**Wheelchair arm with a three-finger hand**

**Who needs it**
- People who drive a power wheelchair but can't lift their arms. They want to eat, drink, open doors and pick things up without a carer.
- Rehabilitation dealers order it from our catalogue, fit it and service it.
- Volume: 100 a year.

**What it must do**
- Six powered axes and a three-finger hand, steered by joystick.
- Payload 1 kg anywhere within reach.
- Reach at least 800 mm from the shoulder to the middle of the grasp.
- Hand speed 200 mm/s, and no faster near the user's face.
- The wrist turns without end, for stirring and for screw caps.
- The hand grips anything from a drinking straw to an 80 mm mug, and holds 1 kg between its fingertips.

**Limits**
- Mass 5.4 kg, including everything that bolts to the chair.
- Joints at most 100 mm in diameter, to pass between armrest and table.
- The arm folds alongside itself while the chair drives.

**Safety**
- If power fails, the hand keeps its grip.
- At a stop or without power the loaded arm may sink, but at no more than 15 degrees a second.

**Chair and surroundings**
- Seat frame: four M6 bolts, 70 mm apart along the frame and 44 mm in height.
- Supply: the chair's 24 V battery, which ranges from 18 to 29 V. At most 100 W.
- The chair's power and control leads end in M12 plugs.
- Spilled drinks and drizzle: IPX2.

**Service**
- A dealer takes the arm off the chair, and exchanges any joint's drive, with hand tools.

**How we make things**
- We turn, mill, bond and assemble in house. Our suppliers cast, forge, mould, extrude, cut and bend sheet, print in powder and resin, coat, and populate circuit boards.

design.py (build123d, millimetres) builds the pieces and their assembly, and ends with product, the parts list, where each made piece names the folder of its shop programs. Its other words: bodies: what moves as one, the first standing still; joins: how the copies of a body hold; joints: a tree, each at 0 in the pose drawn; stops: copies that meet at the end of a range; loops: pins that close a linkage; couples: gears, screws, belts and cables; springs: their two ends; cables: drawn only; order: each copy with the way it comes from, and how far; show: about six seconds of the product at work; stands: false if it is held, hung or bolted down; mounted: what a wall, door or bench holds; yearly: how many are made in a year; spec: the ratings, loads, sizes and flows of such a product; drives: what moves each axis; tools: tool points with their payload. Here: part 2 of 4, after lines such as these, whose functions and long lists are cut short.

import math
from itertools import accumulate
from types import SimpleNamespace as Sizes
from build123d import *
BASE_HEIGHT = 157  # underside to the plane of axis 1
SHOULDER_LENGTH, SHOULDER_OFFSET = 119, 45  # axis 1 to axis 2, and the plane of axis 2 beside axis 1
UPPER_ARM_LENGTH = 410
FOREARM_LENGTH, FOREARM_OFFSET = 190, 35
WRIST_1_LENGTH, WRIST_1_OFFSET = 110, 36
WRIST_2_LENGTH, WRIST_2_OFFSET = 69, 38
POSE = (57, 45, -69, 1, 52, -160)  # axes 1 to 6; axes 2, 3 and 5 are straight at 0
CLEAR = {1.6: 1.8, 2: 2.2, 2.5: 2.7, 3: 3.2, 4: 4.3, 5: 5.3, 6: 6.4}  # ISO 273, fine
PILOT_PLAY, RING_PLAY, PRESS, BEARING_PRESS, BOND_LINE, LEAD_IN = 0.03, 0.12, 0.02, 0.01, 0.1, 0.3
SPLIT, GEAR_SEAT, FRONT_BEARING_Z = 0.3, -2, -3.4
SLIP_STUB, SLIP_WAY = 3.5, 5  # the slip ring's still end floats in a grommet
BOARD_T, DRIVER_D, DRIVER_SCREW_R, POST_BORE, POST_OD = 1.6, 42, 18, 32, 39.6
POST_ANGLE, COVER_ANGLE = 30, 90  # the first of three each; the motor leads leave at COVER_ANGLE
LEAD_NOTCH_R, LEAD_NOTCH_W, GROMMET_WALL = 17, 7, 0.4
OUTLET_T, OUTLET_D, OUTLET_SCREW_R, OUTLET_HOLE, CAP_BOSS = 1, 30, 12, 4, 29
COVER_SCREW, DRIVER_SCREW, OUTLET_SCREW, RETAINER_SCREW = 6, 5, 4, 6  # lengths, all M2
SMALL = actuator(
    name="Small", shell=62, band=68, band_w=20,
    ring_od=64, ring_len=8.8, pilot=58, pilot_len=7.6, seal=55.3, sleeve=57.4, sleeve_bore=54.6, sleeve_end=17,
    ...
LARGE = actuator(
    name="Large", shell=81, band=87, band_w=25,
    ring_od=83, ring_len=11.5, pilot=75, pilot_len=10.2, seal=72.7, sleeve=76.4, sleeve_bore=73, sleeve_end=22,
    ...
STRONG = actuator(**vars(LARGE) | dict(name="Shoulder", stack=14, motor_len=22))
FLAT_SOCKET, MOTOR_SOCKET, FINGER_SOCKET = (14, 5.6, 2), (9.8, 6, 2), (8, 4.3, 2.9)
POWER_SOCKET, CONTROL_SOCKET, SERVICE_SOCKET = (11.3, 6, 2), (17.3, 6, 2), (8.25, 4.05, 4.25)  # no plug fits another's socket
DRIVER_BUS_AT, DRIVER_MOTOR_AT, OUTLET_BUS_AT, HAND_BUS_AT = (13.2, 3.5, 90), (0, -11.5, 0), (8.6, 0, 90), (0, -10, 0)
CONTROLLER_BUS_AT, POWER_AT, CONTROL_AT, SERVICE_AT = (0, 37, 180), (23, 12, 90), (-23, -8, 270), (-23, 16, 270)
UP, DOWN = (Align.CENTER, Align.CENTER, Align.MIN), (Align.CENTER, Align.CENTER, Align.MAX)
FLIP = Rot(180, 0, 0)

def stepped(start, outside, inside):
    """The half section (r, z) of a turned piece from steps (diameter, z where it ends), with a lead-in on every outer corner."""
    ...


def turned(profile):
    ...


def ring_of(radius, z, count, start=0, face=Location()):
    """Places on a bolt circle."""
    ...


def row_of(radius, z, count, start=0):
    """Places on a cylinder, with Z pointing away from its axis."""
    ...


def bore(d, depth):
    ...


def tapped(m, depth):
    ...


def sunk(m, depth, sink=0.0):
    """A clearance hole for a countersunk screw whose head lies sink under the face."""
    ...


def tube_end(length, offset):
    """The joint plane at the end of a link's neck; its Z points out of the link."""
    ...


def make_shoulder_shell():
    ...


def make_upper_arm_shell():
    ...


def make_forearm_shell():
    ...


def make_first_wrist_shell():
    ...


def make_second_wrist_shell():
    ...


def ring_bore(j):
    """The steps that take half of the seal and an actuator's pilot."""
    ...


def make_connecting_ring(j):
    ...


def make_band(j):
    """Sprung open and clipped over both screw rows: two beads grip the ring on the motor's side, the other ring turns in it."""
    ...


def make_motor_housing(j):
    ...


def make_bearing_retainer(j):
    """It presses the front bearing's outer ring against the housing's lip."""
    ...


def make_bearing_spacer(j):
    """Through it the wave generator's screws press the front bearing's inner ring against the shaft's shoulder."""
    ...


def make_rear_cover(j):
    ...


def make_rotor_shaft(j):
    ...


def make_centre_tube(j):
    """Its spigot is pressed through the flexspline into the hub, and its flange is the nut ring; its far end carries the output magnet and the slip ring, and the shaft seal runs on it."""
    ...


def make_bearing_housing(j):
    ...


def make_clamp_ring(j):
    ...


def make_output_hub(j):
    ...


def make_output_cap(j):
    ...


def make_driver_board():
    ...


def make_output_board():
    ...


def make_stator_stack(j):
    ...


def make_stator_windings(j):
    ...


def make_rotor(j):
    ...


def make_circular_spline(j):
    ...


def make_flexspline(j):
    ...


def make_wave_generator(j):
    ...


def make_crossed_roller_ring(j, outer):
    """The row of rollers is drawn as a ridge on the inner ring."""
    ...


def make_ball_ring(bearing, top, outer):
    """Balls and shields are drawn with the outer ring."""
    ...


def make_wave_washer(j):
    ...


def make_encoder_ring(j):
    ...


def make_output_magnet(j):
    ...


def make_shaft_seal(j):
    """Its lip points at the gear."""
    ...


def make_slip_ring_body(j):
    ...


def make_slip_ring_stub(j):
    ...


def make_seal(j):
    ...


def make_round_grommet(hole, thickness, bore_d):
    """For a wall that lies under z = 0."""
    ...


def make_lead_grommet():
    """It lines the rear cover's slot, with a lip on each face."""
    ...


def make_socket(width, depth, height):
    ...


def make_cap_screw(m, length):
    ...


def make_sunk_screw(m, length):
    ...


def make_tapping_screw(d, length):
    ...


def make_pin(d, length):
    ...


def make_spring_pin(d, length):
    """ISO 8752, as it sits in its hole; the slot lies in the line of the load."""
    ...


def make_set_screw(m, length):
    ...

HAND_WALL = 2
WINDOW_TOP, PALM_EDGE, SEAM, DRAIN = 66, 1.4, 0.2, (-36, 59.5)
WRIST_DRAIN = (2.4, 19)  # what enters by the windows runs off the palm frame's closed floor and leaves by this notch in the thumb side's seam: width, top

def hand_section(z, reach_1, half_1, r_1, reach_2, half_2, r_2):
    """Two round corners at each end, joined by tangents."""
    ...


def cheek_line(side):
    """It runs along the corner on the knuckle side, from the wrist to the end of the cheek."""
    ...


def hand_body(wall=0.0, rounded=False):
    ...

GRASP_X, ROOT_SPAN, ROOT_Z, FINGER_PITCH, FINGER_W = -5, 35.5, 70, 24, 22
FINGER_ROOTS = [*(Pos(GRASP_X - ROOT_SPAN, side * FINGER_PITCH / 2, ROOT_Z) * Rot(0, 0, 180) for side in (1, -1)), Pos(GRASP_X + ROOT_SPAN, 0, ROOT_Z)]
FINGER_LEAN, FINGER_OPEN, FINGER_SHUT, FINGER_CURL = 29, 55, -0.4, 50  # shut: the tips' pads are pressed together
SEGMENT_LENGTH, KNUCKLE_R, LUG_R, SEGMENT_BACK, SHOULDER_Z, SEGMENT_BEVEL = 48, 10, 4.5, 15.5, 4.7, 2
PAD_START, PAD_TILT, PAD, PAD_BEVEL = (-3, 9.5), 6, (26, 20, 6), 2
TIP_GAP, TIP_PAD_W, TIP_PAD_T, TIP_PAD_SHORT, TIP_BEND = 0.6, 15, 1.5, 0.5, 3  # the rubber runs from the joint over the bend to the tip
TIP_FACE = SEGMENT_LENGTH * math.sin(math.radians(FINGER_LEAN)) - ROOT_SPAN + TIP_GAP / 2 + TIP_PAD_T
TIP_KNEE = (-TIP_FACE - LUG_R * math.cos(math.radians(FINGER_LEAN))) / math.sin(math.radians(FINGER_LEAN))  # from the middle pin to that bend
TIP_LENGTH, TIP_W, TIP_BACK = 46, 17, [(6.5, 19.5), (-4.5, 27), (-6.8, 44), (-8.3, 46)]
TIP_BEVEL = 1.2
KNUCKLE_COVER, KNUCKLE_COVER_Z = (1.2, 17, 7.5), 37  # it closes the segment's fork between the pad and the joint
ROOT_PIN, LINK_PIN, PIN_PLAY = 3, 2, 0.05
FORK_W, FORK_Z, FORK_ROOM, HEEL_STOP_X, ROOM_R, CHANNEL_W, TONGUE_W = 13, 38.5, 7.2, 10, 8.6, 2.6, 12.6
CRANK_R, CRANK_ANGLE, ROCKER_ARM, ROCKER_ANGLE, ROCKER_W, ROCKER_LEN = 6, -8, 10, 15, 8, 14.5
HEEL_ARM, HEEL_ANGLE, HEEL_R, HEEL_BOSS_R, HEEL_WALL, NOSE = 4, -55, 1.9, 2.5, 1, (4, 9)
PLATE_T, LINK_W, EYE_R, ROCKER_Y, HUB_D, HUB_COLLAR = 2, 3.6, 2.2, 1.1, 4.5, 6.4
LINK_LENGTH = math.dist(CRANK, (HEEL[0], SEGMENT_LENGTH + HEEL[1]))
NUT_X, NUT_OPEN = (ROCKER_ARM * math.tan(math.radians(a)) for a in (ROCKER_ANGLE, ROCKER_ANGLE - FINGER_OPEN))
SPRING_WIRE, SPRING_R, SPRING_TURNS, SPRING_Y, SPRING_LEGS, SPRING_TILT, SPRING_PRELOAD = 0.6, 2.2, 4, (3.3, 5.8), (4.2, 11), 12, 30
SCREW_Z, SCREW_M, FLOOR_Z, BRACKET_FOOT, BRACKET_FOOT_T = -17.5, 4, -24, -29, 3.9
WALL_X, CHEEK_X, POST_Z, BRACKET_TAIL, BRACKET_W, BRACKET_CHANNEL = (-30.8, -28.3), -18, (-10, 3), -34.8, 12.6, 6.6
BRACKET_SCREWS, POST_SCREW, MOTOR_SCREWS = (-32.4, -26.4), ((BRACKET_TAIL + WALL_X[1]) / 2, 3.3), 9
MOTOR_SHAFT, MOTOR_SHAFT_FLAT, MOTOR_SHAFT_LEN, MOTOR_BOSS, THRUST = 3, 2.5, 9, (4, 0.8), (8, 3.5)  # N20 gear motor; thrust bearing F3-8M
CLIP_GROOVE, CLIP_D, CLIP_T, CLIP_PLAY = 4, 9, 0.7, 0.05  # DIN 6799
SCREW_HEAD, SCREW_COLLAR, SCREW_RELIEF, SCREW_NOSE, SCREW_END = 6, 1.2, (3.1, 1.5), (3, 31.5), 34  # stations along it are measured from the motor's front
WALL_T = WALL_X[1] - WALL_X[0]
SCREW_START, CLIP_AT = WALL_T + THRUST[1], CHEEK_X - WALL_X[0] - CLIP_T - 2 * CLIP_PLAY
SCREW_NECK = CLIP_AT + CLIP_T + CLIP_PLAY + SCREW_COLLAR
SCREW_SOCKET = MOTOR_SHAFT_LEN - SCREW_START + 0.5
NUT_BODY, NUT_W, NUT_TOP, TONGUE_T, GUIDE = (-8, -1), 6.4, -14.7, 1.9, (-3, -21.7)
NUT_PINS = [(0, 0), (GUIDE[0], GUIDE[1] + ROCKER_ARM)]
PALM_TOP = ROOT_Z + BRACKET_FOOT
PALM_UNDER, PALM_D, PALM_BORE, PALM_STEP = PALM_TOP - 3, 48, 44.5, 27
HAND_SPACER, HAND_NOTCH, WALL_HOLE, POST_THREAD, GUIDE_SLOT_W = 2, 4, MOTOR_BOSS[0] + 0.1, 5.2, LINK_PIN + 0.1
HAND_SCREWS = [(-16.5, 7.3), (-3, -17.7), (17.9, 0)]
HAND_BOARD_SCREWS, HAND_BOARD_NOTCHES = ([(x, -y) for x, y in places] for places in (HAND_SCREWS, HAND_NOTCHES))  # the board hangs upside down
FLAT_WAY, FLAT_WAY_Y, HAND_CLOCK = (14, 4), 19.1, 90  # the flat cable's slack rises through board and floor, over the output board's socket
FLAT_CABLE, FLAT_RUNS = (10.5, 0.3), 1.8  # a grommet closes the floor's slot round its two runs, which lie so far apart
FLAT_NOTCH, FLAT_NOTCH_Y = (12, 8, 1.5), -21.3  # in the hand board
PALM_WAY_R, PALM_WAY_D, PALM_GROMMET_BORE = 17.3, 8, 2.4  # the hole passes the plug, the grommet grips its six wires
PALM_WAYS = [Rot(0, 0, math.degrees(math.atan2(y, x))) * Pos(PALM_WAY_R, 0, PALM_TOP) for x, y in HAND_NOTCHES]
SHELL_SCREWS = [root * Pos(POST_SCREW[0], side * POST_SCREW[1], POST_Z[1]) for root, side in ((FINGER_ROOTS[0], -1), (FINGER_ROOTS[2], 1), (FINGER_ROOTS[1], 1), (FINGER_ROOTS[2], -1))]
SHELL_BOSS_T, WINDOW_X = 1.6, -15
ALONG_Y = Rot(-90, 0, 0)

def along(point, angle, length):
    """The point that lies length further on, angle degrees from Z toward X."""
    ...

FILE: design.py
def make_hand_shell(side):
    with BuildPart() as shell:
        add(hand_body(rounded=True))
        add(hand_body(HAND_WALL), mode=Mode.SUBTRACT)
        with Locations(*SHELL_SCREWS):
            Cylinder(3.1, 2.6, align=UP)
            Cylinder(CLEAR[2] / 2, 8, align=UP, mode=Mode.SUBTRACT)
            with Locations((0, 0, SHELL_BOSS_T)):
                Cylinder(2.1, 8, align=UP, mode=Mode.SUBTRACT)
        with Locations(*[root * Pos(WINDOW_X, 0, WINDOW_TOP - ROOT_Z) for root in FINGER_ROOTS]):
            Box(40, FINGER_PITCH + 0.2, 30, align=(Align.MIN, Align.CENTER, Align.MIN), mode=Mode.SUBTRACT)
        with Locations(Pos(DRAIN[0], 0, DRAIN[1]) * ALONG_Y):
            Cylinder(0.8, 80, mode=Mode.SUBTRACT)
        with BuildSketch(Plane.YZ):
            SlotOverall(2 * WRIST_DRAIN[1], WRIST_DRAIN[0], rotation=90)
        extrude(amount=SMALL.shell, mode=Mode.SUBTRACT)
        split(bisect_by=Plane((0, side * SEAM / 2, 0), z_dir=(0, side, 0)))
        add(cheek_line(side), mode=Mode.SUBTRACT)
    return shell.part


def palm_frame_profile():
    j = SMALL
    return stepped(SPLIT, [(j.ring_od, j.ring_len), (j.sleeve, j.sleeve_end), (j.sleeve - 0.8, PALM_STEP + 1.6), (PALM_D, PALM_TOP)],
                   [*ring_bore(j), (j.sleeve_bore, PALM_STEP), (PALM_BORE, PALM_UNDER), (0, PALM_TOP)])


def bracket_screws():
    return [root * Pos(x, 0, PALM_UNDER - ROOT_Z) * FLIP for root in FINGER_ROOTS for x in BRACKET_SCREWS]


def make_palm_frame():
    with BuildPart() as frame:
        add(turned(palm_frame_profile()))
        with Locations(*row_of(SMALL.ring_od / 2, SMALL.row_z, SMALL.row_n, HAND_CLOCK)):
            sunk(SMALL.row_m, 6, SMALL.row_sink)
        with Locations(*bracket_screws()):
            sunk(2.5, 5)
        with Locations(*[(x, y, PALM_TOP) for x, y in HAND_SCREWS]):
            bore(2, PALM_TOP - PALM_UNDER)
        with Locations(*PALM_WAYS):
            bore(PALM_WAY_D, PALM_TOP - PALM_UNDER)
        with BuildSketch(Plane.XY.offset(PALM_UNDER)):
            with Locations((0, FLAT_WAY_Y)):
                SlotOverall(*FLAT_WAY)
        extrude(amount=PALM_TOP - PALM_UNDER, mode=Mode.SUBTRACT)
    return frame.part


def make_flat_cable_grommet():  # its lip is bonded under the palm's floor, and its top lies flush for a bracket's foot
    with BuildPart() as grommet:
        for height, grown in ((PALM_TOP - PALM_UNDER, 0), (-GROMMET_WALL, GROMMET_WALL)):
            with BuildSketch():
                SlotOverall(*(size + 2 * grown for size in FLAT_WAY))
                with GridLocations(0, FLAT_RUNS, 1, 2):
                    Rectangle(*FLAT_CABLE, mode=Mode.SUBTRACT)
            extrude(amount=height)
    return grommet.part


def make_hand_board():
    with BuildPart() as board:
        with BuildSketch():
            Circle(DRIVER_D / 2)
            with Locations(*HAND_BOARD_SCREWS):
                Circle(CLEAR[2] / 2, mode=Mode.SUBTRACT)
            with Locations(*[Rot(0, 0, math.degrees(math.atan2(y, x))) * Pos(math.hypot(x, y) + 3, 0) for x, y in HAND_BOARD_NOTCHES]):
                SlotOverall(6 + HAND_NOTCH, HAND_NOTCH, mode=Mode.SUBTRACT)
            with Locations((0, FLAT_NOTCH_Y)):
                RectangleRounded(*FLAT_NOTCH, mode=Mode.SUBTRACT)
        extrude(amount=BOARD_T)
    return board.part


def bracket_outline():
    """Corners x, z, radius of the bracket's side view: foot, lug round the root pin, cheeks, motor wall and the post for the shell."""
    foot = BRACKET_FOOT + BRACKET_FOOT_T
    return [(BRACKET_TAIL, BRACKET_FOOT, 0.5), (-5, BRACKET_FOOT, 0.5), (2.6, FLOOR_Z + 1, 1.5), (2.6, -4.5, 2), (4.2, -2.5, 2), (4.2, 4.2, 4), (-4.2, 4.2, 4), (-4.2, -2, 2),
            (CHEEK_X, -12, 2), (CHEEK_X, foot, 1.6), (WALL_X[1], foot, 1.6), (WALL_X[1], POST_Z[1], 0.5), (BRACKET_TAIL, POST_Z[1], 0.5), (BRACKET_TAIL, POST_Z[0] + 0.5, 0.5),
            (WALL_X[0], POST_Z[0], 1.6), (WALL_X[0], foot, 1.6), (BRACKET_TAIL, foot, 0.5)]


def rounded_outline(corners):
    with BuildSketch() as sketch:
        Polygon(*[c[:2] for c in corners], align=None)
        for x, z, radius in corners:
            if radius:
                fillet(sketch.vertices().sort_by_distance((x, z, 0))[0], radius)
    return sketch.sketch


GUIDE_SLOT = (NUT_OPEN + GUIDE[0] - 0.2, NUT_X + GUIDE[0] + 0.6)  # the nut runs on past the closed finger, by the play of the linkage


def make_finger_bracket():
    with BuildPart() as bracket:
        with BuildSketch(Plane.XZ):
            add(rounded_outline(bracket_outline()))
            Circle((ROOT_PIN - PRESS) / 2, mode=Mode.SUBTRACT)
            with Locations((sum(GUIDE_SLOT) / 2, GUIDE[1])):
                SlotCenterToCenter(GUIDE_SLOT[1] - GUIDE_SLOT[0], GUIDE_SLOT_W, mode=Mode.SUBTRACT)
        extrude(amount=BRACKET_W / 2, both=True)
        with Locations((CHEEK_X - 1, 0, FLOOR_Z)):
            Box(40, BRACKET_CHANNEL, 40, align=(Align.MIN, Align.CENTER, Align.MIN), mode=Mode.SUBTRACT)
        with Locations(ALONG_Y):  # the root pin slides through the near lug and is pressed into the far one
            bore(ROOT_PIN + PIN_PLAY, BRACKET_W)
        with Locations(Pos(WALL_X[1], 0, SCREW_Z) * Rot(0, 90, 0)):
            bore(WALL_HOLE, WALL_T)
        with Locations(*[Pos(WALL_X[1], 0, SCREW_Z + side * MOTOR_SCREWS / 2) * Rot(0, 90, 0) for side in (1, -1)]):
            sunk(1.6, WALL_T)
        with Locations(*[Pos(x, 0, BRACKET_FOOT) * FLIP for x in BRACKET_SCREWS]):
            bore(2.5, FLOOR_Z - BRACKET_FOOT)
        with Locations(*[(POST_SCREW[0], side * POST_SCREW[1], POST_Z[1]) for side in (1, -1)]):
            tapped(2, POST_THREAD)
    return bracket.part


def nut_outline():
    """As bracket_outline, about the drive pin."""
    low, top = FLOOR_Z + ROCKER_ARM + 0.05, NUT_TOP + ROCKER_ARM
    return [(NUT_BODY[0], low, 0.5), (NUT_BODY[1], low, 0.5), (NUT_BODY[1], top, 1.5), (2.3, -1.6, 2), (2.3, 2.3, 2.2), (-1.6, 2.3, 2), (NUT_BODY[0], top + 0.5, 0.5)]


def make_finger_nut():
    with BuildPart() as nut:
        with BuildSketch(Plane.XZ):
            add(rounded_outline(nut_outline()))
            with Locations(*NUT_PINS):
                Circle((LINK_PIN - PRESS) / 2, mode=Mode.SUBTRACT)
        extrude(amount=NUT_W / 2, both=True)
        with Locations(*[(0, side * (TONGUE_T / 2 + 2), NUT_TOP + ROCKER_ARM) for side in (1, -1)]):
            Box(30, 4, 10, align=UP, mode=Mode.SUBTRACT)
        with Locations(Pos(1, 0, SCREW_Z + ROCKER_ARM) * Rot(0, 90, 0)):
            bore(SCREW_M, 12)
    return nut.part


def rocker_outline():
    """The forked arm lies along -Y; the crank points to the link's pin."""
    with BuildSketch() as sketch:
        with Locations((0, (ROCKER_W / 2 - ROCKER_LEN) / 2)):
            SlotCenterToCenter(ROCKER_LEN - ROCKER_W / 2, ROCKER_W, rotation=90)
        with Locations(Rot(0, 0, FINGER_LEAN + CRANK_ANGLE - ROCKER_ANGLE) * Pos(CRANK_R / 2, 0)):
            SlotCenterToCenter(CRANK_R, 2 * EYE_R + 0.2)
        with Locations((0, -ROCKER_ARM - 4)):
            SlotCenterToCenter(8.4, LINK_PIN + 0.15, rotation=90, mode=Mode.SUBTRACT)
    return sketch.sketch


ROCKER_HOLES = [((0, 0), HUB_D - PRESS), (along((0, 0), 90 - FINGER_LEAN - CRANK_ANGLE + ROCKER_ANGLE, CRANK_R), LINK_PIN - PRESS)]
LINK_HOLES = [((0, 0), LINK_PIN + PIN_PLAY), ((0, LINK_LENGTH), LINK_PIN + PIN_PLAY)]


def link_outline():
    with BuildSketch() as sketch:
        Rectangle(LINK_W, LINK_LENGTH, align=(Align.CENTER, Align.MIN))
        with Locations((0, 0), (0, LINK_LENGTH)):
            Circle(EYE_R)
    return sketch.sketch


def make_plate(outline, holes):
    with BuildPart() as plate:
        with BuildSketch():
            add(outline)
            for at, d in holes:
                with Locations(at):
                    Circle(d / 2, mode=Mode.SUBTRACT)
        extrude(amount=PLATE_T)
    return plate.part


def spring_leg():
    """Where the long leg leaves the coil, and its tip, about the middle pin."""
    start = along((0, 0), 90 + SPRING_TILT, SPRING_R)
    return start, along(start, 180 + SPRING_TILT, SPRING_LEGS[1])


def make_finger_spring():
    start, tip = spring_leg()
    with BuildPart() as spring:
        with Locations(Pos(0, SPRING_Y[0] - SPRING_WIRE / 2, 0) * ALONG_Y):
            Cylinder(SPRING_R + SPRING_WIRE / 2, SPRING_Y[1] - SPRING_Y[0] + SPRING_WIRE, align=UP)
            Cylinder(SPRING_R - SPRING_WIRE / 2, 10, align=UP, mode=Mode.SUBTRACT)
        with Locations((SPRING_R, SPRING_Y[0], 0)):
            Cylinder(SPRING_WIRE / 2 - 0.01, SPRING_LEGS[0], align=UP)
        with Locations(Pos(start[0], SPRING_Y[1], start[1]) * Rot(0, SPRING_TILT, 0)):
            Cylinder(SPRING_WIRE / 2 - 0.01, SPRING_LEGS[1], align=DOWN)
    return spring.part


# The segment's sintered holes are reamed: its bushes and the middle pin are pressed in, and can be pressed out again.
BUSH_D, BUSH_LEN, PLASTIC_PRESS = 4.5, 4, 0.05
SPRING_FLOOR = SPRING_Y[0] - SPRING_WIRE / 2 - 0.2
ROOT_BUSHES = (FORK_W / 2, -FORK_W / 2 - BUSH_LEN)
SEGMENT_HOLES = [(0, BUSH_D - PLASTIC_PRESS), (SEGMENT_LENGTH, ROOT_PIN - PLASTIC_PRESS)]
TIP_CRANK_Y, TIP_CRANK_HOLES = (-TONGUE_W / 2, SPRING_FLOOR), [(0, ROOT_PIN + PIN_PLAY), (HEEL_ARM, LINK_PIN - PRESS)]


def rocker_hub_profile():
    return stepped(-ROCKER_Y - PLATE_T, [(HUB_D, -ROCKER_Y), (HUB_COLLAR, ROCKER_Y), (HUB_D, ROCKER_Y + PLATE_T)], [(ROOT_PIN + PIN_PLAY, ROCKER_Y + PLATE_T)])


def make_rocker_hub():  # it spaces the two rockers and turns on the root pin
    return turned(rocker_hub_profile())


def tip_crank_outline(grown=0.0):
    """A boss round the middle pin and an eye round the heel pin, which lies along X, joined by tangents."""
    boss, eye, tangent = HEEL_BOSS_R + grown, HEEL_R + grown, 90 - math.degrees(math.asin((HEEL_BOSS_R - HEEL_R) / HEEL_ARM))
    with BuildSketch() as sketch:
        with BuildLine():
            big, small = CenterArc((0, 0), boss, tangent, 360 - 2 * tangent), CenterArc((HEEL_ARM, 0), eye, -tangent, 2 * tangent)
            Line(big @ 1, small @ 0)
            Line(small @ 1, big @ 0)
        make_face()
    return sketch.sketch


def make_tip_crank():  # its outline keys it in the fingertip, and its fork takes the link
    with BuildPart() as crank:
        with BuildSketch(Plane.XZ.offset(-TIP_CRANK_Y[1])):
            add(tip_crank_outline())
            for x, d in TIP_CRANK_HOLES:
                with Locations((x, 0)):
                    Circle(d / 2, mode=Mode.SUBTRACT)
        extrude(amount=TIP_CRANK_Y[1] - TIP_CRANK_Y[0])
        Box(2 * HEEL_ARM, 2 * ROCKER_Y, 3 * HEEL_BOSS_R, align=(Align.MIN, Align.CENTER, Align.CENTER), mode=Mode.SUBTRACT)
    return crank.part


def finger_bush_profile():
    return stepped(0, [(BUSH_D, BUSH_LEN)], [(ROOT_PIN + PIN_PLAY, BUSH_LEN)])


def make_finger_bush():
    return turned(finger_bush_profile())


def make_finger_segment():
    """The black inner segment; Z runs from the root pin to the middle pin."""
    end, seat_end = SEGMENT_LENGTH + SHOULDER_Z, along(PAD_START, PAD_TILT, PAD[0] + 1.2)
    taper = math.degrees(math.atan2(SEGMENT_BACK - KNUCKLE_R, end))
    with BuildPart() as segment:
        with BuildSketch(Plane.XZ):
            with BuildLine():
                knuckle = ThreePointArc((-KNUCKLE_R, 0), (0, -KNUCKLE_R), along((0, 0), 90 + taper, KNUCKLE_R))
                Polyline(knuckle @ 1, along(tuple(knuckle @ 1), taper, end + 10), (-KNUCKLE_R, end + 10), knuckle @ 0)
            make_face()
        extrude(amount=FINGER_W / 2, both=True)
        chamfer([e for e in segment.edges() if abs(e.center().Y) > FINGER_W / 2 - 0.1], SEGMENT_BEVEL)
        with BuildSketch(Plane.XZ):  # seat for the pad, lug and shoulder
            with BuildLine():
                knuckle = ThreePointArc(PAD_START, (-KNUCKLE_R + 0.05, 0), (-7, -7))
                lug = RadiusArc((-LUG_R, SEGMENT_LENGTH), (0, SEGMENT_LENGTH + LUG_R), LUG_R)
                Polyline(knuckle @ 1, (-7, -20), (20, -20), (20, end), (HEEL_STOP_X, end), lug @ 1)
                Polyline(lug @ 0, (-LUG_R, seat_end[1] + 2.5), along(seat_end, PAD_TILT - 90, 4.5), seat_end, knuckle @ 0)
            make_face()
        extrude(amount=FINGER_W, both=True, mode=Mode.INTERSECT)
        with BuildSketch(Plane.XZ):  # room for the bracket's lugs, and the fork for the fingertip with the stop for its nose
            Circle(ROOM_R)
            Polygon((0, 0), along((0, 0), 126, 15), (0, -20), (-15, -15), (-15, ROOM_R), (0, ROOM_R), align=None)
            with Locations((FORK_ROOM, FORK_Z)):
                Rectangle(20, 20, align=(Align.MAX, Align.MIN))
            with Locations(Pos(0, SEGMENT_LENGTH) * Rot(0, 0, FINGER_CURL) * Pos(NOSE[0] / 2, 0)):
                Rectangle(NOSE[0] + 1, NOSE[1] + 0.5, align=(Align.MAX, Align.MAX))
        extrude(amount=FORK_W / 2, both=True, mode=Mode.SUBTRACT)
        with Locations((ROOM_R, 0, 0)):
            Box(20, CHANNEL_W, SEGMENT_LENGTH, align=(Align.MAX, Align.CENTER, Align.MIN), mode=Mode.SUBTRACT)
        with Locations(Pos(0, FORK_W / 2, SEGMENT_LENGTH) * Rot(0, SPRING_TILT, 0) * Pos(SPRING_R + SPRING_WIRE / 2, 0, 0)):
            Box(10, 1.3, SPRING_LEGS[1] + 1, align=(Align.MAX, Align.MAX, Align.MAX), mode=Mode.SUBTRACT)
        with Locations((KNUCKLE_COVER[0] - LUG_R, 0, KNUCKLE_COVER_Z + KNUCKLE_COVER[2] + BOND_LINE)):  # seat for the cover, open to the pad's
            Box(LUG_R, KNUCKLE_COVER[1] + 2 * BOND_LINE, KNUCKLE_COVER[2] + 2, align=(Align.MAX, Align.CENTER, Align.MAX), mode=Mode.SUBTRACT)
        for z, d in SEGMENT_HOLES:
            with Locations(Pos(0, 0, z) * ALONG_Y):
                Cylinder(d / 2, FINGER_W, mode=Mode.SUBTRACT)
    return segment.part


def make_knuckle_cover():
    with BuildPart() as cover:
        Box(*KNUCKLE_COVER, align=(Align.MIN, Align.CENTER, Align.MIN))
    return cover.part


def tip_point(x, z):
    """From the inner segment's directions to the fingertip's, about the middle pin."""
    return along(along((0, 0), -FINGER_LEAN, z), 90 - FINGER_LEAN, x)


def make_fingertip():
    """The red outer segment, about the middle pin. Its shoulder stops on the inner segment when the finger is straight, its nose when it is curled."""
    lean, knee = Rot(0, -FINGER_LEAN, 0), tip_point(-LUG_R, TIP_KNEE)
    heel = Rot(0, 0, HEEL_ANGLE)
    with BuildPart() as tip:
        with BuildSketch(Plane.XZ):
            Polygon(tip_point(-LUG_R, SHOULDER_Z), tip_point(SEGMENT_BACK, SHOULDER_Z), *TIP_BACK, (TIP_FACE, TIP_LENGTH), knee, align=None)
            fillet(vertices().sort_by_distance((*knee, 0))[0], TIP_BEND)
            fillet(vertices().sort_by_distance((*TIP_BACK[1], 0))[0], 7)
            fillet(vertices().sort_by_distance((*TIP_BACK[0], 0))[0], 4)
        extrude(amount=FINGER_W / 2, both=True)
        with BuildSketch(Plane.YZ):
            Polygon((FINGER_W / 2, 14), (TIP_W / 2, TIP_LENGTH), (FINGER_W / 2, TIP_LENGTH), align=None)
            mirror(about=Plane.YZ)
        extrude(amount=20, both=True, mode=Mode.SUBTRACT)
        chamfer([e for e in tip.edges() if abs(e.center().Y) > TIP_W / 2 and abs((e % 0.5).Y) < 0.5 and (e @ 0).X > TIP_BACK[-2][0] - 0.1 and (e @ 1).X > TIP_BACK[-2][0] - 0.1 and e.center().Z > 14], TIP_BEVEL)
        with BuildSketch(Plane(lean * Plane.XZ.location)):  # tongue, heel and nose
            Circle(LUG_R)
            Rectangle(2 * LUG_R, SHOULDER_Z + 0.01, align=(Align.CENTER, Align.MIN))
            Rectangle(*NOSE, align=(Align.CENTER, Align.MAX))
            add(heel * tip_crank_outline(HEEL_WALL))
        extrude(amount=TONGUE_W / 2, both=True)
        with BuildSketch(Plane(lean * Plane.XZ.location)):  # slot for the link's eye
            with Locations((0, SHOULDER_Z)):
                Rectangle(20, 20, align=(Align.CENTER, Align.MAX))
        extrude(amount=CHANNEL_W / 2, both=True, mode=Mode.SUBTRACT)
        with BuildSketch(Plane(lean * Plane.XZ.location)):  # the crank is bonded in this pocket through both cheeks
            add(heel * tip_crank_outline(BOND_LINE))
        extrude(amount=TONGUE_W / 2, both=True, mode=Mode.SUBTRACT)
        with BuildSketch(Plane(lean * Plane.XZ.offset(-SPRING_FLOOR).location)):  # pocket for the spring and its legs
            Circle(SPRING_R + 0.6)
            with Locations((SPRING_R + SPRING_WIRE / 2, 0)):
                Rectangle(1, SPRING_LEGS[0] + 0.3, align=(Align.MAX, Align.MIN))
            Rectangle(20, 20, align=(Align.CENTER, Align.MAX))
        extrude(amount=SPRING_FLOOR - TONGUE_W / 2, mode=Mode.SUBTRACT)
    return tip.part


def pad_section():
    half, high = PAD[1] / 2, PAD[2]
    return [(-half, 0), (half, 0), (half, high - PAD_BEVEL), (half - PAD_BEVEL, high), (PAD_BEVEL - half, high), (-half, high - PAD_BEVEL)]


def make_segment_pad():
    with BuildPart() as pad:
        with BuildSketch(Plane.YZ):
            Polygon(*pad_section(), align=None)
        extrude(amount=PAD[0] / 2, both=True)
    return pad.part


def make_tip_pad():
    """A strip of rubber, as it lies on the fingertip."""
    start, knee, end = tip_point(-LUG_R, SHOULDER_Z + TIP_PAD_SHORT), tip_point(-LUG_R, TIP_KNEE), (TIP_FACE, TIP_LENGTH - TIP_PAD_SHORT)
    outer_knee = (TIP_FACE - TIP_PAD_T, knee[1] - TIP_PAD_T * math.tan(math.radians(FINGER_LEAN / 2)))
    with BuildPart() as pad:
        with BuildSketch(Plane.XZ):
            add(rounded_outline([(*start, 0), (*knee, TIP_BEND), (*end, 0), (outer_knee[0], end[1], 0), (*outer_knee, TIP_BEND + TIP_PAD_T), (*along(start, -90 - FINGER_LEAN, TIP_PAD_T), 0)]))
        extrude(amount=TIP_PAD_W / 2, both=True)
    return pad.part


def make_finger_motor():
    """Gear motor of N20 size; its front lies on z = 0."""
    with BuildPart() as motor:
        Box(12, 10, 9, align=DOWN)
        with BuildSketch(Plane.XY.offset(-9)):
            Circle(6)
            Rectangle(13, 10, mode=Mode.INTERSECT)
        extrude(amount=-15)
        with Locations((0, 0, -24)):
            Cylinder(3.8, 8, align=DOWN)
        with Locations((0, 0, -26)):
            Box(12, 10, 1, align=DOWN)
        Cylinder(MOTOR_BOSS[0] / 2, MOTOR_BOSS[1], align=UP)
        with Locations((0, 0, MOTOR_BOSS[1])):
            bore(MOTOR_SHAFT + 0.06, 4 + MOTOR_BOSS[1])
        with GridLocations(MOTOR_SCREWS, 0, 2, 1):
            bore(1.6, 2.2)
    return motor.part


def shaft_section(play=0.0):
    with BuildSketch() as section:
        Circle((MOTOR_SHAFT + play) / 2)
        with Locations((MOTOR_SHAFT_FLAT - (MOTOR_SHAFT - play) / 2, 0)):
            Rectangle(MOTOR_SHAFT, MOTOR_SHAFT, align=(Align.MIN, Align.CENTER), mode=Mode.SUBTRACT)
    return section.sketch


def make_motor_shaft():
    with BuildPart() as shaft:
        with Locations((0, 0, MOTOR_BOSS[1])):
            Cylinder(MOTOR_SHAFT / 2, 3.95 + MOTOR_BOSS[1], align=DOWN)
        extrude(shaft_section(), MOTOR_SHAFT_LEN)
    return shaft.part


def lead_screw_profile():
    """Head, thread and the nose that leads it into the nut, before the two grooves."""
    return stepped(SCREW_START, [(SCREW_HEAD, SCREW_NECK), (SCREW_M, SCREW_NOSE[1]), (SCREW_NOSE[0], SCREW_END)], [(0, SCREW_END)])


SCREW_GROOVES = [(CLIP_GROOVE, CLIP_AT, CLIP_T + CLIP_PLAY), (SCREW_RELIEF[0], SCREW_NECK, SCREW_RELIEF[1])]  # diameter, start, width


def make_lead_screw():
    with BuildPart() as screw:
        add(turned(lead_screw_profile()))
        for d, start, width in SCREW_GROOVES:
            with BuildSketch(Plane.XY.offset(start)):
                Circle(SCREW_HEAD)
                Circle(d / 2, mode=Mode.SUBTRACT)
            extrude(amount=width, mode=Mode.SUBTRACT)
        extrude(Pos(0, 0, SCREW_START) * shaft_section(PIN_PLAY), SCREW_SOCKET, mode=Mode.SUBTRACT)
    return screw.part


def make_thrust_ring(turning):
    """The cage and its balls are drawn with the still washer."""
    r, washer = THRUST[0] / 2, SCREW_START - 1
    if turning:
        return turned(stepped(washer, [(2 * r - 0.2, SCREW_START)], [(MOTOR_SHAFT, SCREW_START)]))
    return turned(stepped(WALL_T, [(2 * r, WALL_T + 1), (2 * r - 0.6, washer)], [(MOTOR_SHAFT + 0.2, washer)]))


def make_e_clip():
    with BuildPart() as clip:
        with BuildSketch():
            Circle(CLIP_D / 2)
            Circle(CLIP_GROOVE / 2, mode=Mode.SUBTRACT)
            Polygon((0, 1.67), (-1.6, 1.67), (-CLIP_D / 2, 2.3), (-CLIP_D / 2, -2.3), (-1.6, -1.67), (0, -1.67), align=None, mode=Mode.SUBTRACT)
        extrude(amount=CLIP_T)
    return clip.part


def make_spacer():
    return turned([(1.1, 0), (2, 0), (2, HAND_SPACER), (1.1, HAND_SPACER)])


# ---------------------------------------------------------------- base and chair support
# The base's flat back faces +X. Its T-slot slides down over the rail on the chair support until the slot's closed end rests on it.
COLLAR_D, COLLAR_BORE, COLLAR_FOOT = 78, 60, 110
BASE_D, BASE_WALL, BASE_TOP, BASE_CORNER = 83, 2, 134, 1.5
BASE_NECK_BORE, BASE_NECK_WALL = COLLAR_D + 0.3, 1.2
PLATE_X, PLATE_FACE, RIB_W, RIB_FACE, PLATE_PLAY = 36.5, 39, 32, 55, 0.2
PLATE_W, PLATE_FOOT = BASE_D - 2 * BASE_WALL - 2 * PLATE_PLAY, BASE_WALL + PLATE_PLAY
SLOT_X, SLOT_W, SLOT_NECK, SLOT_TOP, SLOT_RELIEF, RAIL_PLAY, RAIL_LEAD_IN = (42, 48), 23, 11, 105, (28, 12, 3), 0.1, 2
RAIL_SHOULDER = SLOT_X[1] - 2 * RAIL_PLAY
GIB_SCREWS, GIB_M, GIB_LEN = [(y, z) for y in (-9.4, 9.4) for z in (20, 84)], 4, 8  # at 1 kN each they press the rail's head on the slot's floor, against 45 N m of twist
RAIL_FOOT, RAIL_FACE, RAIL_SCREWS, RAIL_SINK, LOCK_X, LOCK_LEN = 8, 59, (25, 54, 83), 5.5, 49.5, 40
SUPPORT_LENGTH, SUPPORT_Z, SUPPORT_T, SUPPORT_CUT = 140, (14, 94), 10, 18
SUPPORT_HOLES = [(x, z) for x in (45, 115) for z in (32, 76)]
SUPPORT_WINDOW, SUPPORT_WINDOW_AT = (46, 52, 5), (80, 54)  # width, height, corner radius; it lies between the seat frame's bolts and saves 64 g
COLLAR_SCREWS, COLLAR_SEAT = [(y, z) for y in (-9, 9) for z in (115, 128)], 45.5
COLLAR_DOWELS, COLLAR_DOWEL, COLLAR_DOWEL_DEPTH = [(0, z) for y, z in COLLAR_SCREWS if y > 0], (4, 12), 7  # they take the moment of the arm held sideways
COLLAR_DOWEL_PLAY, COLLAR_DOWEL_SLOT = 0.02, 5  # the lower one has a round hole in the collar, the upper one a slot
BASE_DRAINS, BASE_DRAIN_D, SPANNER_D = [(-30, 0), (30, -20), (30, 20)], 3, 27
COVER_SCREWS = [(y, z) for y in (-34.5, 34.5) for z in (10, 124)]
PANEL_Y, PANEL_Z = 28, (60, 95)
SWITCH_CUT, SWITCH_RELIEF, SWITCH_RELIEF_IN = (13, 19.4), 2, 0.6
COLLAR_FLAT_TOP, COLLAR_SINK_D, RAIL_SINK_D, SUPPORT_HOLE_D, SUPPORT_THREAD = BASE_TOP + 0.5, 8, 9, 6.6, 10
LOCK_THREAD = LOCK_LEN - BASE_TOP + SLOT_TOP + 1.6
CONTROLLER_X, CONTROLLER_Z, CONTROLLER_SIZE, CONTROLLER_HOLES = -20, 58, (56, 84), (46, 74)
TAPPING, TAPPING_LEN, TAPPING_PILOT = 2.9, 9.5, 2.3
M12 = Sizes(mate=12, core=8.4, thread=16, flat=7, pitch=1.5, face=10, tail=9, flange=(20, 3), nut=(19, 3), pin_r=2.75)
M8 = Sizes(mate=8, core=5.4, thread=10, flat=4.5, pitch=0.75, face=8, tail=7, flange=(13, 2), nut=(13, 2.5), pin_r=1.75)
PORTS = {"Power inlet": (M12, PANEL_Y, PANEL_Z[0], 4), "Control port": (M12, -PANEL_Y, PANEL_Z[0], 8), "Service port": (M8, -PANEL_Y, PANEL_Z[1], 4)}


def facing_back(x, y, z):
    return Location(Plane((x, y, z), x_dir=(0, 0, 1), z_dir=(1, 0, 0)))


def base_collar_profile():
    j = LARGE
    return stepped(BASE_HEIGHT - SPLIT, [(j.ring_od, BASE_HEIGHT - j.ring_len), (COLLAR_D, COLLAR_FOOT)], [*((d, BASE_HEIGHT - z) for d, z in ring_bore(j)), (COLLAR_BORE, COLLAR_FOOT)])


def make_base_collar():
    with BuildPart() as collar:
        add(turned(base_collar_profile()))
        with Locations((PLATE_X, 0, COLLAR_FLAT_TOP)):
            Box(10, 40, 40, align=(Align.MIN, Align.CENTER, Align.MAX), mode=Mode.SUBTRACT)
        with Locations(*[facing_back(PLATE_X, y, z) for y, z in COLLAR_SCREWS]):
            bore(4, 10)
        with Locations(facing_back(PLATE_X, *COLLAR_DOWELS[0])):
            bore(COLLAR_DOWEL[0] + COLLAR_DOWEL_PLAY, 10)
        with BuildSketch(Plane(facing_back(PLATE_X, *COLLAR_DOWELS[1]))):
            SlotOverall(COLLAR_DOWEL_SLOT, COLLAR_DOWEL[0] + COLLAR_DOWEL_PLAY)
        extrude(amount=-10, mode=Mode.SUBTRACT)
        with Locations(*row_of(LARGE.ring_od / 2, BASE_HEIGHT - LARGE.row_z, LARGE.row_n, LARGE.stagger / 2)):
            sunk(LARGE.row_m, 6, LARGE.row_sink)
    return collar.part


def make_base_cover():
    r, top = BASE_D / 2, BASE_HEIGHT - LARGE.ring_len
    rows = [(BASE_TOP, r, r, r - 0.5, PLATE_FACE, r, BASE_CORNER), (top - 2, LARGE.shell / 2, LARGE.shell / 2, LARGE.shell / 2 - 0.3, LARGE.shell / 2, LARGE.shell / 2, LARGE.shell / 2 - 0.3)]
    with BuildPart() as cover:
        add(Solid.make_loft([hand_section(0, *rows[0][1:]), *(hand_section(*row) for row in rows), hand_section(top, *rows[1][1:])], ruled=True))
        with Locations((0, 0, BASE_TOP)):  # the neck stands over the back plate
            Cylinder(BASE_NECK_BORE / 2 + BASE_NECK_WALL, top - BASE_TOP, align=UP)
        with BuildSketch(Plane.XY.offset(BASE_WALL)):
            Circle(r - BASE_WALL)
            Rectangle(60, 2 * (r - BASE_WALL), align=(Align.MIN, Align.CENTER))
        extrude(amount=BASE_TOP + PLATE_PLAY - BASE_WALL, mode=Mode.SUBTRACT)
        with Locations((0, 0, top)):
            bore(BASE_NECK_BORE, 20)
        with Locations(*[(x, y, BASE_WALL) for x, y in BASE_DRAINS]):
            bore(BASE_DRAIN_D, BASE_WALL)
        for y, z in COVER_SCREWS:
            with Locations(facing_back(PLATE_X, y + math.copysign(1.2, y), z)):
                Box(7, 9.4, 10, align=DOWN)
            with Locations(facing_back(PLATE_X, y, z)):
                bore(TAPPING_PILOT, 9)
        with Locations(facing_back(CONTROLLER_X, 0, CONTROLLER_Z)):
            with GridLocations(*CONTROLLER_HOLES[::-1], 2, 2):
                Cylinder(3.5, 13, align=DOWN)
                bore(TAPPING_PILOT, 9.5)
        with BuildSketch():  # the bosses end inside the wall
            Circle(60)
            Circle(r + 0.01, mode=Mode.SUBTRACT)
            Rectangle(70, 130, align=(Align.MIN, Align.CENTER), mode=Mode.SUBTRACT)
        extrude(amount=BASE_TOP - 20, mode=Mode.SUBTRACT)
    return cover.part


def port_hole(port):
    """Its flat keeps the connector from turning."""
    with BuildSketch() as hole:
        Circle(port.thread / 2 + 0.1)
        with Locations((0, port.flat + 0.1)):
            Rectangle(port.thread, port.thread, align=(Align.CENTER, Align.MIN), mode=Mode.SUBTRACT)
    return hole.sketch


def make_back_plate():
    with BuildPart() as plate:
        with Locations((PLATE_X, 0, PLATE_FOOT)):
            Box(PLATE_FACE - PLATE_X, PLATE_W, BASE_TOP - PLATE_FOOT, align=(Align.MIN, Align.CENTER, Align.MIN))
            Box(RIB_FACE - PLATE_X, RIB_W, BASE_TOP - PLATE_FOOT, align=(Align.MIN, Align.CENTER, Align.MIN))
        with Locations((SLOT_X[0], 0, 0)):
            Box(SLOT_X[1] - SLOT_X[0], SLOT_W, SLOT_TOP - 5, align=(Align.MIN, Align.CENTER, Align.MIN), mode=Mode.SUBTRACT)
            Box(20, SLOT_NECK, SLOT_TOP - 5, align=(Align.MIN, Align.CENTER, Align.MIN), mode=Mode.SUBTRACT)
        with BuildSketch(Plane.YZ.offset(SLOT_X[0])):
            with Locations((0, SLOT_TOP - SLOT_RELIEF[1] / 2)):
                RectangleRounded(*SLOT_RELIEF)
            with Locations((0, PLATE_FOOT)):  # the mouth of the slot
                Trapezoid(SLOT_NECK + 2 * RAIL_LEAD_IN, RAIL_LEAD_IN, 45, align=(Align.CENTER, Align.MIN))
        extrude(amount=20, mode=Mode.SUBTRACT)
        with Locations(*[facing_back(RIB_FACE, y, z) for y, z in GIB_SCREWS]):
            bore(GIB_M, RIB_FACE - SLOT_X[1])
        with Locations(*[facing_back(RIB_FACE, y, z) for port, y, z, _ in PORTS.values() if port is M12]):  # room for a socket spanner on the nuts
            bore(SPANNER_D, RIB_FACE - PLATE_FACE)
        with BuildSketch(Plane.YZ.offset(PLATE_X)):
            for port, y, z, _ in PORTS.values():
                with Locations((y, z)):
                    add(port_hole(port))
            with Locations(*COVER_SCREWS):
                Circle(CLEAR[3] / 2)
            with Locations((PANEL_Y, PANEL_Z[1])):
                Rectangle(*SWITCH_CUT)
                with GridLocations(SWITCH_CUT[0] - 2 * SWITCH_RELIEF_IN, SWITCH_CUT[1] - 2 * SWITCH_RELIEF_IN, 2, 2):
                    Circle(SWITCH_RELIEF / 2)
        extrude(amount=PLATE_FACE - PLATE_X, mode=Mode.SUBTRACT)
        with Locations(*[facing_back(RIB_FACE, y, z) for y, z in COLLAR_SCREWS]):
            bore(CLEAR[4], 20)
            bore(COLLAR_SINK_D, RIB_FACE - COLLAR_SEAT)
        with Locations(*[facing_back(PLATE_X, y, z) * FLIP for y, z in COLLAR_DOWELS]):
            bore(COLLAR_DOWEL[0] - PRESS, COLLAR_DOWEL_DEPTH)
        with Locations((LOCK_X, 0, BASE_TOP)):
            bore(CLEAR[6], BASE_TOP - SLOT_TOP)
    return plate.part


def rail_section():
    with BuildSketch() as section:
        with Locations((SLOT_X[0], 0)):
            Rectangle(RAIL_SHOULDER - SLOT_X[0], SLOT_W - 2 * RAIL_PLAY, align=(Align.MIN, Align.CENTER))
            Rectangle(RAIL_FACE - SLOT_X[0], SLOT_NECK - 2 * RAIL_PLAY, align=(Align.MIN, Align.CENTER))
    return section.sketch


def make_rail():
    with BuildPart() as rail:
        extrude(Pos(0, 0, RAIL_FOOT) * rail_section(), SLOT_TOP - RAIL_LEAD_IN - RAIL_FOOT)
        extrude(rail.faces().sort_by(Axis.Z)[-1], RAIL_LEAD_IN, taper=45)
        with Locations(*[facing_back(SLOT_X[0], 0, z) * FLIP for z in RAIL_SCREWS]):
            bore(CLEAR[5], 20)
            bore(RAIL_SINK_D, RAIL_SINK)
        with Locations((LOCK_X, 0, SLOT_TOP)):
            tapped(6, LOCK_THREAD)
    return rail.part


def support_outline():
    x, (low, high) = RAIL_FACE + SUPPORT_LENGTH, SUPPORT_Z
    return [(RAIL_FACE, low, 0), (x, low, 4), (x, high - SUPPORT_CUT, 4), (x - SUPPORT_CUT, high, 4), (RAIL_FACE, high, 0)]


def make_chair_support():
    with BuildPart() as support:
        with BuildSketch(Plane.XZ):
            add(rounded_outline(support_outline()))
            with Locations(*[(RAIL_FACE + x, z) for x, z in SUPPORT_HOLES]):
                Circle(SUPPORT_HOLE_D / 2, mode=Mode.SUBTRACT)  # M6 bolts of the seat frame
            with Locations((RAIL_FACE + SUPPORT_WINDOW_AT[0], SUPPORT_WINDOW_AT[1])):
                RectangleRounded(*SUPPORT_WINDOW, mode=Mode.SUBTRACT)
        extrude(amount=SUPPORT_T / 2, both=True)
        with Locations(*[facing_back(RAIL_FACE, 0, z) * FLIP for z in RAIL_SCREWS]):
            tapped(5, SUPPORT_THREAD)
    return support.part


def make_controller_board():
    with BuildPart() as board:
        with BuildSketch():
            RectangleRounded(*CONTROLLER_SIZE, 3)
            with GridLocations(*CONTROLLER_HOLES, 2, 2):
                Circle(CLEAR[3] / 2, mode=Mode.SUBTRACT)
        extrude(amount=BOARD_T)
    return board.part


def make_port(port, pins):
    """Panel connector to IEC 61076-2, fitted from the rear; the panel's back lies on z = 0."""
    with BuildPart() as shell:
        add(turned(stepped(-port.tail, [(port.thread, -port.flange[1]), (port.flange[0], 0), (port.thread, port.face)], [(0, 1), (port.mate, port.face)])))
        Cylinder(port.core / 2, port.face - 0.5, align=UP)
        with Locations(*ring_of(port.pin_r, port.face, pins, 45)):
            bore(1, 6)
        with Locations(*ring_of(port.pin_r, -port.tail, pins, 45)):
            Cylinder(0.6, 3, align=DOWN)
        with Locations((port.flat, 0, 0)):
            Box(port.thread, port.thread, port.face, align=(Align.MIN, Align.CENTER, Align.MIN), mode=Mode.SUBTRACT)
        with Locations((port.core / 2, 0, port.face)):
            Box(1, 0.9, 14, mode=Mode.SUBTRACT)
    return shell.part


def make_port_nut(port):
    with BuildPart() as nut:
        with BuildSketch():
            RegularPolygon(port.nut[0] / 2, 6, major_radius=False)
            Circle(port.thread / 2, mode=Mode.SUBTRACT)
        extrude(amount=port.nut[1])
    return nut.part


def make_switch_housing():
    with BuildPart() as housing:
        Box(21, 15, 2, align=UP)
        fillet(housing.edges().filter_by(Axis.Z), 1)
        Box(18.9, 12.7, 12.5, align=DOWN)
        with BuildSketch(Plane.XZ):  # snap wedges
            Polygon((9.4, -1.9), (10.15, -2.9), (9.4, -8), align=None)
            mirror(about=Plane.YZ)
        extrude(amount=2.9, both=True)
        with Locations((0, 0, -4.6)):
            Box(16.9, 11.3, 10, align=UP, mode=Mode.SUBTRACT)
        with Locations(Pos(0, 0, 1) * ALONG_Y):
            Cylinder(0.65, 12.2, mode=Mode.SUBTRACT)
        with Locations((0, 0, -12.5), (-7, 0, -12.5)):
            Box(0.8, 4.8, 7.5, align=DOWN)
    return housing.part


def make_switch_rocker():
    with BuildPart() as rocker:
        with BuildSketch(Plane.XZ):
            with Locations(Pos(0, 1) * Rot(0, 0, -10)):
                Circle(8.3)
                Polygon((0, 1.3), (8.3, 2.8), (8.3, -2), (-8.3, -2), (-8.3, 2.8), align=None, mode=Mode.INTERSECT)
        extrude(amount=5.5, both=True)
        with Locations(Pos(0, 0, 1) * ALONG_Y):
            Cylinder(0.6, 12.1)
    return rocker.part

# ---------------------------------------------------------------- where the links stand
# Each joint has two frames on its plane, with Z from the motor to the output: the one stays with the link before, the other turns.
STILL, TURNED = {}, {}
STILL[1] = Pos(0, 0, BASE_HEIGHT)
TURNED[1] = STILL[1] * Rot(0, 0, POSE[0])
SHOULDER = TURNED[1] * FLIP * tube_end(SHOULDER_LENGTH, SHOULDER_OFFSET).inverse()
STILL[2] = SHOULDER * FLIP
TURNED[2] = UPPER_ARM = STILL[2] * Rot(0, 0, 180 + POSE[1])
STILL[3] = UPPER_ARM * Pos(UPPER_ARM_LENGTH, 0, 0) * FLIP * Rot(0, 0, 180)
TURNED[3] = FOREARM = STILL[3] * Rot(0, 0, 180 + POSE[2])
STILL[4] = FOREARM * tube_end(FOREARM_LENGTH, FOREARM_OFFSET)
TURNED[4] = STILL[4] * Rot(0, 0, POSE[3])
WRIST_1 = TURNED[4] * FLIP * tube_end(WRIST_1_LENGTH, WRIST_1_OFFSET).inverse()
STILL[5] = WRIST_1 * FLIP
TURNED[5] = WRIST_2 = STILL[5] * Rot(0, 0, 180 + POSE[4])
STILL[6] = WRIST_2 * tube_end(WRIST_2_LENGTH, WRIST_2_OFFSET)
TURNED[6] = HAND = STILL[6] * Rot(0, 0, POSE[5])

SIZE = {1: LARGE, 2: STRONG, 3: LARGE, 4: SMALL, 5: SMALL, 6: SMALL}
BIG, LITTLE, ALL = (1, 2, 3), (4, 5, 6), (1, 2, 3, 4, 5, 6)
MOTOR_CLOCK = {3: 180}  # the elbow's bus socket faces the same way as the shoulder's, so that their flat cable joins way 1 to way 1
MOTOR = {k: STILL[k] * Rot(0, 0, MOTOR_CLOCK.get(k, 0) - SIZE[k].stagger / 2) for k in ALL}  # no screw of a row points along a neck
OUTPUT = {k: TURNED[k] * Rot(0, 0, HAND_CLOCK if k == 6 else -SIZE[k].stagger / 2) for k in ALL}
REAR = {k: Pos(0, 0, SIZE[k].rear_z - LARGE.rear_z) for k in BIG}  # what lies behind the shoulder's longer motor stands further back
DRIVER = {k: MOTOR[k] * Pos(0, 0, SIZE[k].board_z) * FLIP for k in ALL}
OUTLET = {k: OUTPUT[k] * Pos(0, 0, SIZE[k].cap_boss_top) for k in ALL}
HAND_BOARD = HAND * Pos(0, 0, PALM_UNDER - HAND_SPACER) * FLIP
CONTROLLER = Location(Plane((CONTROLLER_X, 0, CONTROLLER_Z), x_dir=(0, 1, 0), z_dir=(1, 0, 0)))
FINGERS = [HAND * place for place in FINGER_ROOTS]
SEGMENTS = [finger * Rot(0, -FINGER_LEAN, 0) for finger in FINGERS]
MIDDLES = [segment * Pos(0, 0, SEGMENT_LENGTH) for segment in SEGMENTS]
TIPS = [middle * Rot(0, FINGER_LEAN, 0) for middle in MIDDLES]
NUTS = [finger * Pos(NUT_X, 0, -ROCKER_ARM) for finger in FINGERS]
FINGER_MOTORS = [finger * Location(Plane((WALL_X[0], 0, SCREW_Z), x_dir=(0, 0, 1), z_dir=(1, 0, 0))) for finger in FINGERS]

# ---------------------------------------------------------------- where the small parts sit
def ring_places(axes):
    """The connecting rings on the motors' side, then those on the outputs' side."""
    return [MOTOR[k] * Rot(0, 0, SIZE[k].stagger) * FLIP for k in axes if k != 1] + [OUTPUT[k] for k in axes if k != 6]


def row_screws(k):
    j = SIZE[k]
    return [MOTOR[k] * p for p in row_of(j.row_r, -j.row_z, j.row_n, j.stagger)] + [OUTPUT[k] * p for p in row_of(j.row_r, j.row_z, j.row_n)]


def gear_screws(k):
    return [MOTOR[k] * p for p in ring_of(SIZE[k].gear_pcd / 2, SIZE[k].clamp_top, SIZE[k].gear_n)]


def boss_screws(k):
    return [OUTPUT[k] * p for p in ring_of(SIZE[k].boss_pcd / 2, SIZE[k].cap_boss_top - 0.1, 6)]


def wave_screws(k):
    return [MOTOR[k] * p for p in ring_of(SIZE[k].wave_pcd / 2, SIZE[k].gear_top - 0.5, 3)]


def cover_screws(k):
    return [MOTOR[k] * p for p in ring_of(SIZE[k].cover_r, SIZE[k].cover_face, 3, COVER_ANGLE, FLIP)]


def on_board(board, at, thickness=BOARD_T):
    return board * Pos(at[0], at[1], thickness) * Rot(0, 0, at[2])


def across(length, x=0.0, z=0.0):
    """The place of a pin that lies along Y, centred on the finger."""
    return Pos(x, -length / 2, z) * ALONG_Y


ON_EDGE, FACING_IN = Rot(90, 0, 0), Rot(0, -90, 0)
ROOT_PIN_LEN, GUIDE_PIN_LEN, SHORT_PIN_LEN = 20, 12, 6
PANEL = {name: facing_back(PLATE_X, y, z) for name, (_, y, z, _) in PORTS.items()}
PANEL_FRONT = Pos(0, 0, PLATE_FACE - PLATE_X)
SWITCH = facing_back(PLATE_FACE, PANEL_Y, PANEL_Z[1])
FLAT_SOCKETS = [*(on_board(DRIVER[k], DRIVER_BUS_AT) for k in ALL), *(on_board(OUTLET[k], OUTLET_BUS_AT, OUTLET_T) for k in ALL),
                on_board(CONTROLLER, CONTROLLER_BUS_AT)]
HAND_SOCKET = on_board(HAND_BOARD, HAND_BUS_AT)

if __name__ == "__main__":
    def both(make):
        return make(LARGE), make(SMALL)

    large_ring, small_ring = both(make_connecting_ring)
    large_band, small_band = both(make_band)
    large_housing, small_housing = both(make_motor_housing)
    large_cover, small_cover = both(make_rear_cover)
    large_shaft, small_shaft = both(make_rotor_shaft)
    large_tube, small_tube = both(make_centre_tube)
    large_carrier, small_carrier = both(make_bearing_housing)
    large_clamp, small_clamp = both(make_clamp_ring)
    large_hub, small_hub = both(make_output_hub)
    large_cap, small_cap = both(make_output_cap)
    large_stack, small_stack = both(make_stator_stack)
    large_windings, small_windings = both(make_stator_windings)
    large_rotor, small_rotor = both(make_rotor)
    large_spline, small_spline = both(make_circular_spline)
    large_cup, small_cup = both(make_flexspline)
    large_wave, small_wave = both(make_wave_generator)
    large_cross_outer, small_cross_outer = both(lambda j: make_crossed_roller_ring(j, True))
    large_cross_inner, small_cross_inner = both(lambda j: make_crossed_roller_ring(j, False))
    large_front_outer, small_front_outer = both(lambda j: make_ball_ring(j.front, FRONT_BEARING_Z, True))
    large_front_inner, small_front_inner = both(lambda j: make_ball_ring(j.front, FRONT_BEARING_Z, False))
    large_rear_outer, small_rear_outer = both(lambda j: make_ball_ring(j.rear, j.rear_z, True))
    large_rear_inner, small_rear_inner = both(lambda j: make_ball_ring(j.rear, j.rear_z, False))
    large_washer, small_washer = both(make_wave_washer)
    large_encoder, small_encoder = both(make_encoder_ring)
    large_magnet, small_magnet = both(make_output_magnet)
    large_shaft_seal, small_shaft_seal = both(make_shaft_seal)
    large_slip, small_slip = both(make_slip_ring_body)
    large_stub, small_stub = both(make_slip_ring_stub)
    large_seal, small_seal = both(make_seal)
    large_row_screw, small_row_screw = both(lambda j: make_sunk_screw(j.row_m, j.row_len))
    large_gear_screw, small_gear_screw = both(lambda j: make_cap_screw(j.gear_m, j.gear_len))
    large_boss_screw, small_boss_screw = both(lambda j: make_sunk_screw(j.gear_m, j.boss_len))
    large_dowel, small_dowel = both(lambda j: make_spring_pin(*j.dowel))
    large_wave_screw, small_wave_screw = both(lambda j: make_sunk_screw(j.wave_m, j.wave_len))
    retainer, bearing_spacer, retainer_screw = make_bearing_retainer(LARGE), make_bearing_spacer(LARGE), make_sunk_screw(2, RETAINER_SCREW)
    cover_screw, driver_screw, outlet_screw = (make_cap_screw(2, length) for length in (COVER_SCREW, DRIVER_SCREW, OUTLET_SCREW))
    driver_board, output_board, grommet = make_driver_board(), make_output_board(), make_lead_grommet()
    flat_socket, motor_socket, finger_socket = (make_socket(*size) for size in (FLAT_SOCKET, MOTOR_SOCKET, FINGER_SOCKET))
    bracket, nut, segment, fingertip, spring = make_finger_bracket(), make_finger_nut(), make_finger_segment(), make_fingertip(), make_finger_spring()
    rocker, link = make_plate(rocker_outline(), ROCKER_HOLES), make_plate(link_outline(), LINK_HOLES)
    pad, tip_pad, hub, tip_crank, knuckle_cover, spacer = make_segment_pad(), make_tip_pad(), make_rocker_hub(), make_tip_crank(), make_knuckle_cover(), make_spacer()
    finger_motor, motor_shaft, lead_screw, e_clip = make_finger_motor(), make_motor_shaft(), make_lead_screw(), make_e_clip()
    thrust_seat, thrust_washer = make_thrust_ring(False), make_thrust_ring(True)
    root_pin, middle_pin, guide_pin, short_pin = make_pin(ROOT_PIN, ROOT_PIN_LEN), make_pin(ROOT_PIN, FINGER_W), make_pin(LINK_PIN, GUIDE_PIN_LEN), make_pin(LINK_PIN, SHORT_PIN_LEN)
    bush, collar_dowel, gib_screw = make_finger_bush(), make_pin(*COLLAR_DOWEL), make_set_screw(GIB_M, GIB_LEN)
    palm_grommet, slip_grommet = make_round_grommet(PALM_WAY_D, PALM_TOP - PALM_UNDER, PALM_GROMMET_BORE), make_round_grommet(SLIP_WAY, BOARD_T, SLIP_STUB - 0.2)
    bracket_screw, motor_screw, tapping_screw = make_sunk_screw(2.5, 8), make_sunk_screw(1.6, 4), make_tapping_screw(TAPPING, TAPPING_LEN)
    collar_screw, rail_screw, large_nut = make_cap_screw(4, 16), make_cap_screw(5, 20), make_port_nut(M12)

    assembly = Compound(children=[
        Location() * make_chair_support(),  # Chair support
        Location() * make_rail(),  # Rail
        *[facing_back(SLOT_X[0] + RAIL_SINK, 0, z) * FLIP * rail_screw for z in RAIL_SCREWS],  # Rail screw
        Pos(LOCK_X, 0, BASE_TOP) * make_cap_screw(6, LOCK_LEN),  # Lock screw
        *[facing_back(RAIL_SHOULDER + GIB_LEN, y, z) * gib_screw for y, z in GIB_SCREWS],  # Gib screw
        Location() * make_back_plate(),  # Back plate
        Location() * make_base_collar(),  # Base collar
        *[facing_back(PLATE_X - COLLAR_DOWEL[1] / 2, y, z) * collar_dowel for y, z in COLLAR_DOWELS],  # Collar dowel
        Location() * make_base_cover(),  # Base cover
        *[facing_back(COLLAR_SEAT, y, z) * collar_screw for y, z in COLLAR_SCREWS],  # Collar screw
        *[facing_back(PLATE_FACE, y, z) * tapping_screw for y, z in COVER_SCREWS],  # Base cover screw
        CONTROLLER * make_controller_board(),  # Controller board
        *[CONTROLLER * Pos(0, 0, BOARD_T) * p * tapping_screw for p in GridLocations(*CONTROLLER_HOLES, 2, 2)],  # Controller screw
        on_board(CONTROLLER, POWER_AT) * make_socket(*POWER_SOCKET),  # Power socket
        on_board(CONTROLLER, CONTROL_AT) * make_socket(*CONTROL_SOCKET),  # Control socket
        on_board(CONTROLLER, SERVICE_AT) * make_socket(*SERVICE_SOCKET),  # Service socket
        PANEL["Power inlet"] * make_port(M12, PORTS["Power inlet"][3]),  # Power inlet
        PANEL["Control port"] * make_port(M12, PORTS["Control port"][3]),  # Control port
        PANEL["Service port"] * make_port(M8, PORTS["Service port"][3]),  # Service port
        *[PANEL[name] * PANEL_FRONT * large_nut for name in ("Power inlet", "Control port")],  # Port nut
        PANEL["Service port"] * PANEL_FRONT * make_port_nut(M8),  # Service port nut
        SWITCH * make_switch_housing(),  # Switch housing
        SWITCH * make_switch_rocker(),  # Switch rocker

        SHOULDER * make_shoulder_shell(),  # Shoulder shell
        UPPER_ARM * make_upper_arm_shell(),  # Upper arm shell
        FOREARM * make_forearm_shell(),  # Forearm shell
        WRIST_1 * make_first_wrist_shell(),  # First wrist shell
        WRIST_2 * make_second_wrist_shell(),  # Second wrist shell
        *[p * large_ring for p in ring_places(BIG)],  # Large connecting ring
        *[p * small_ring for p in ring_places(LITTLE)],  # Small connecting ring
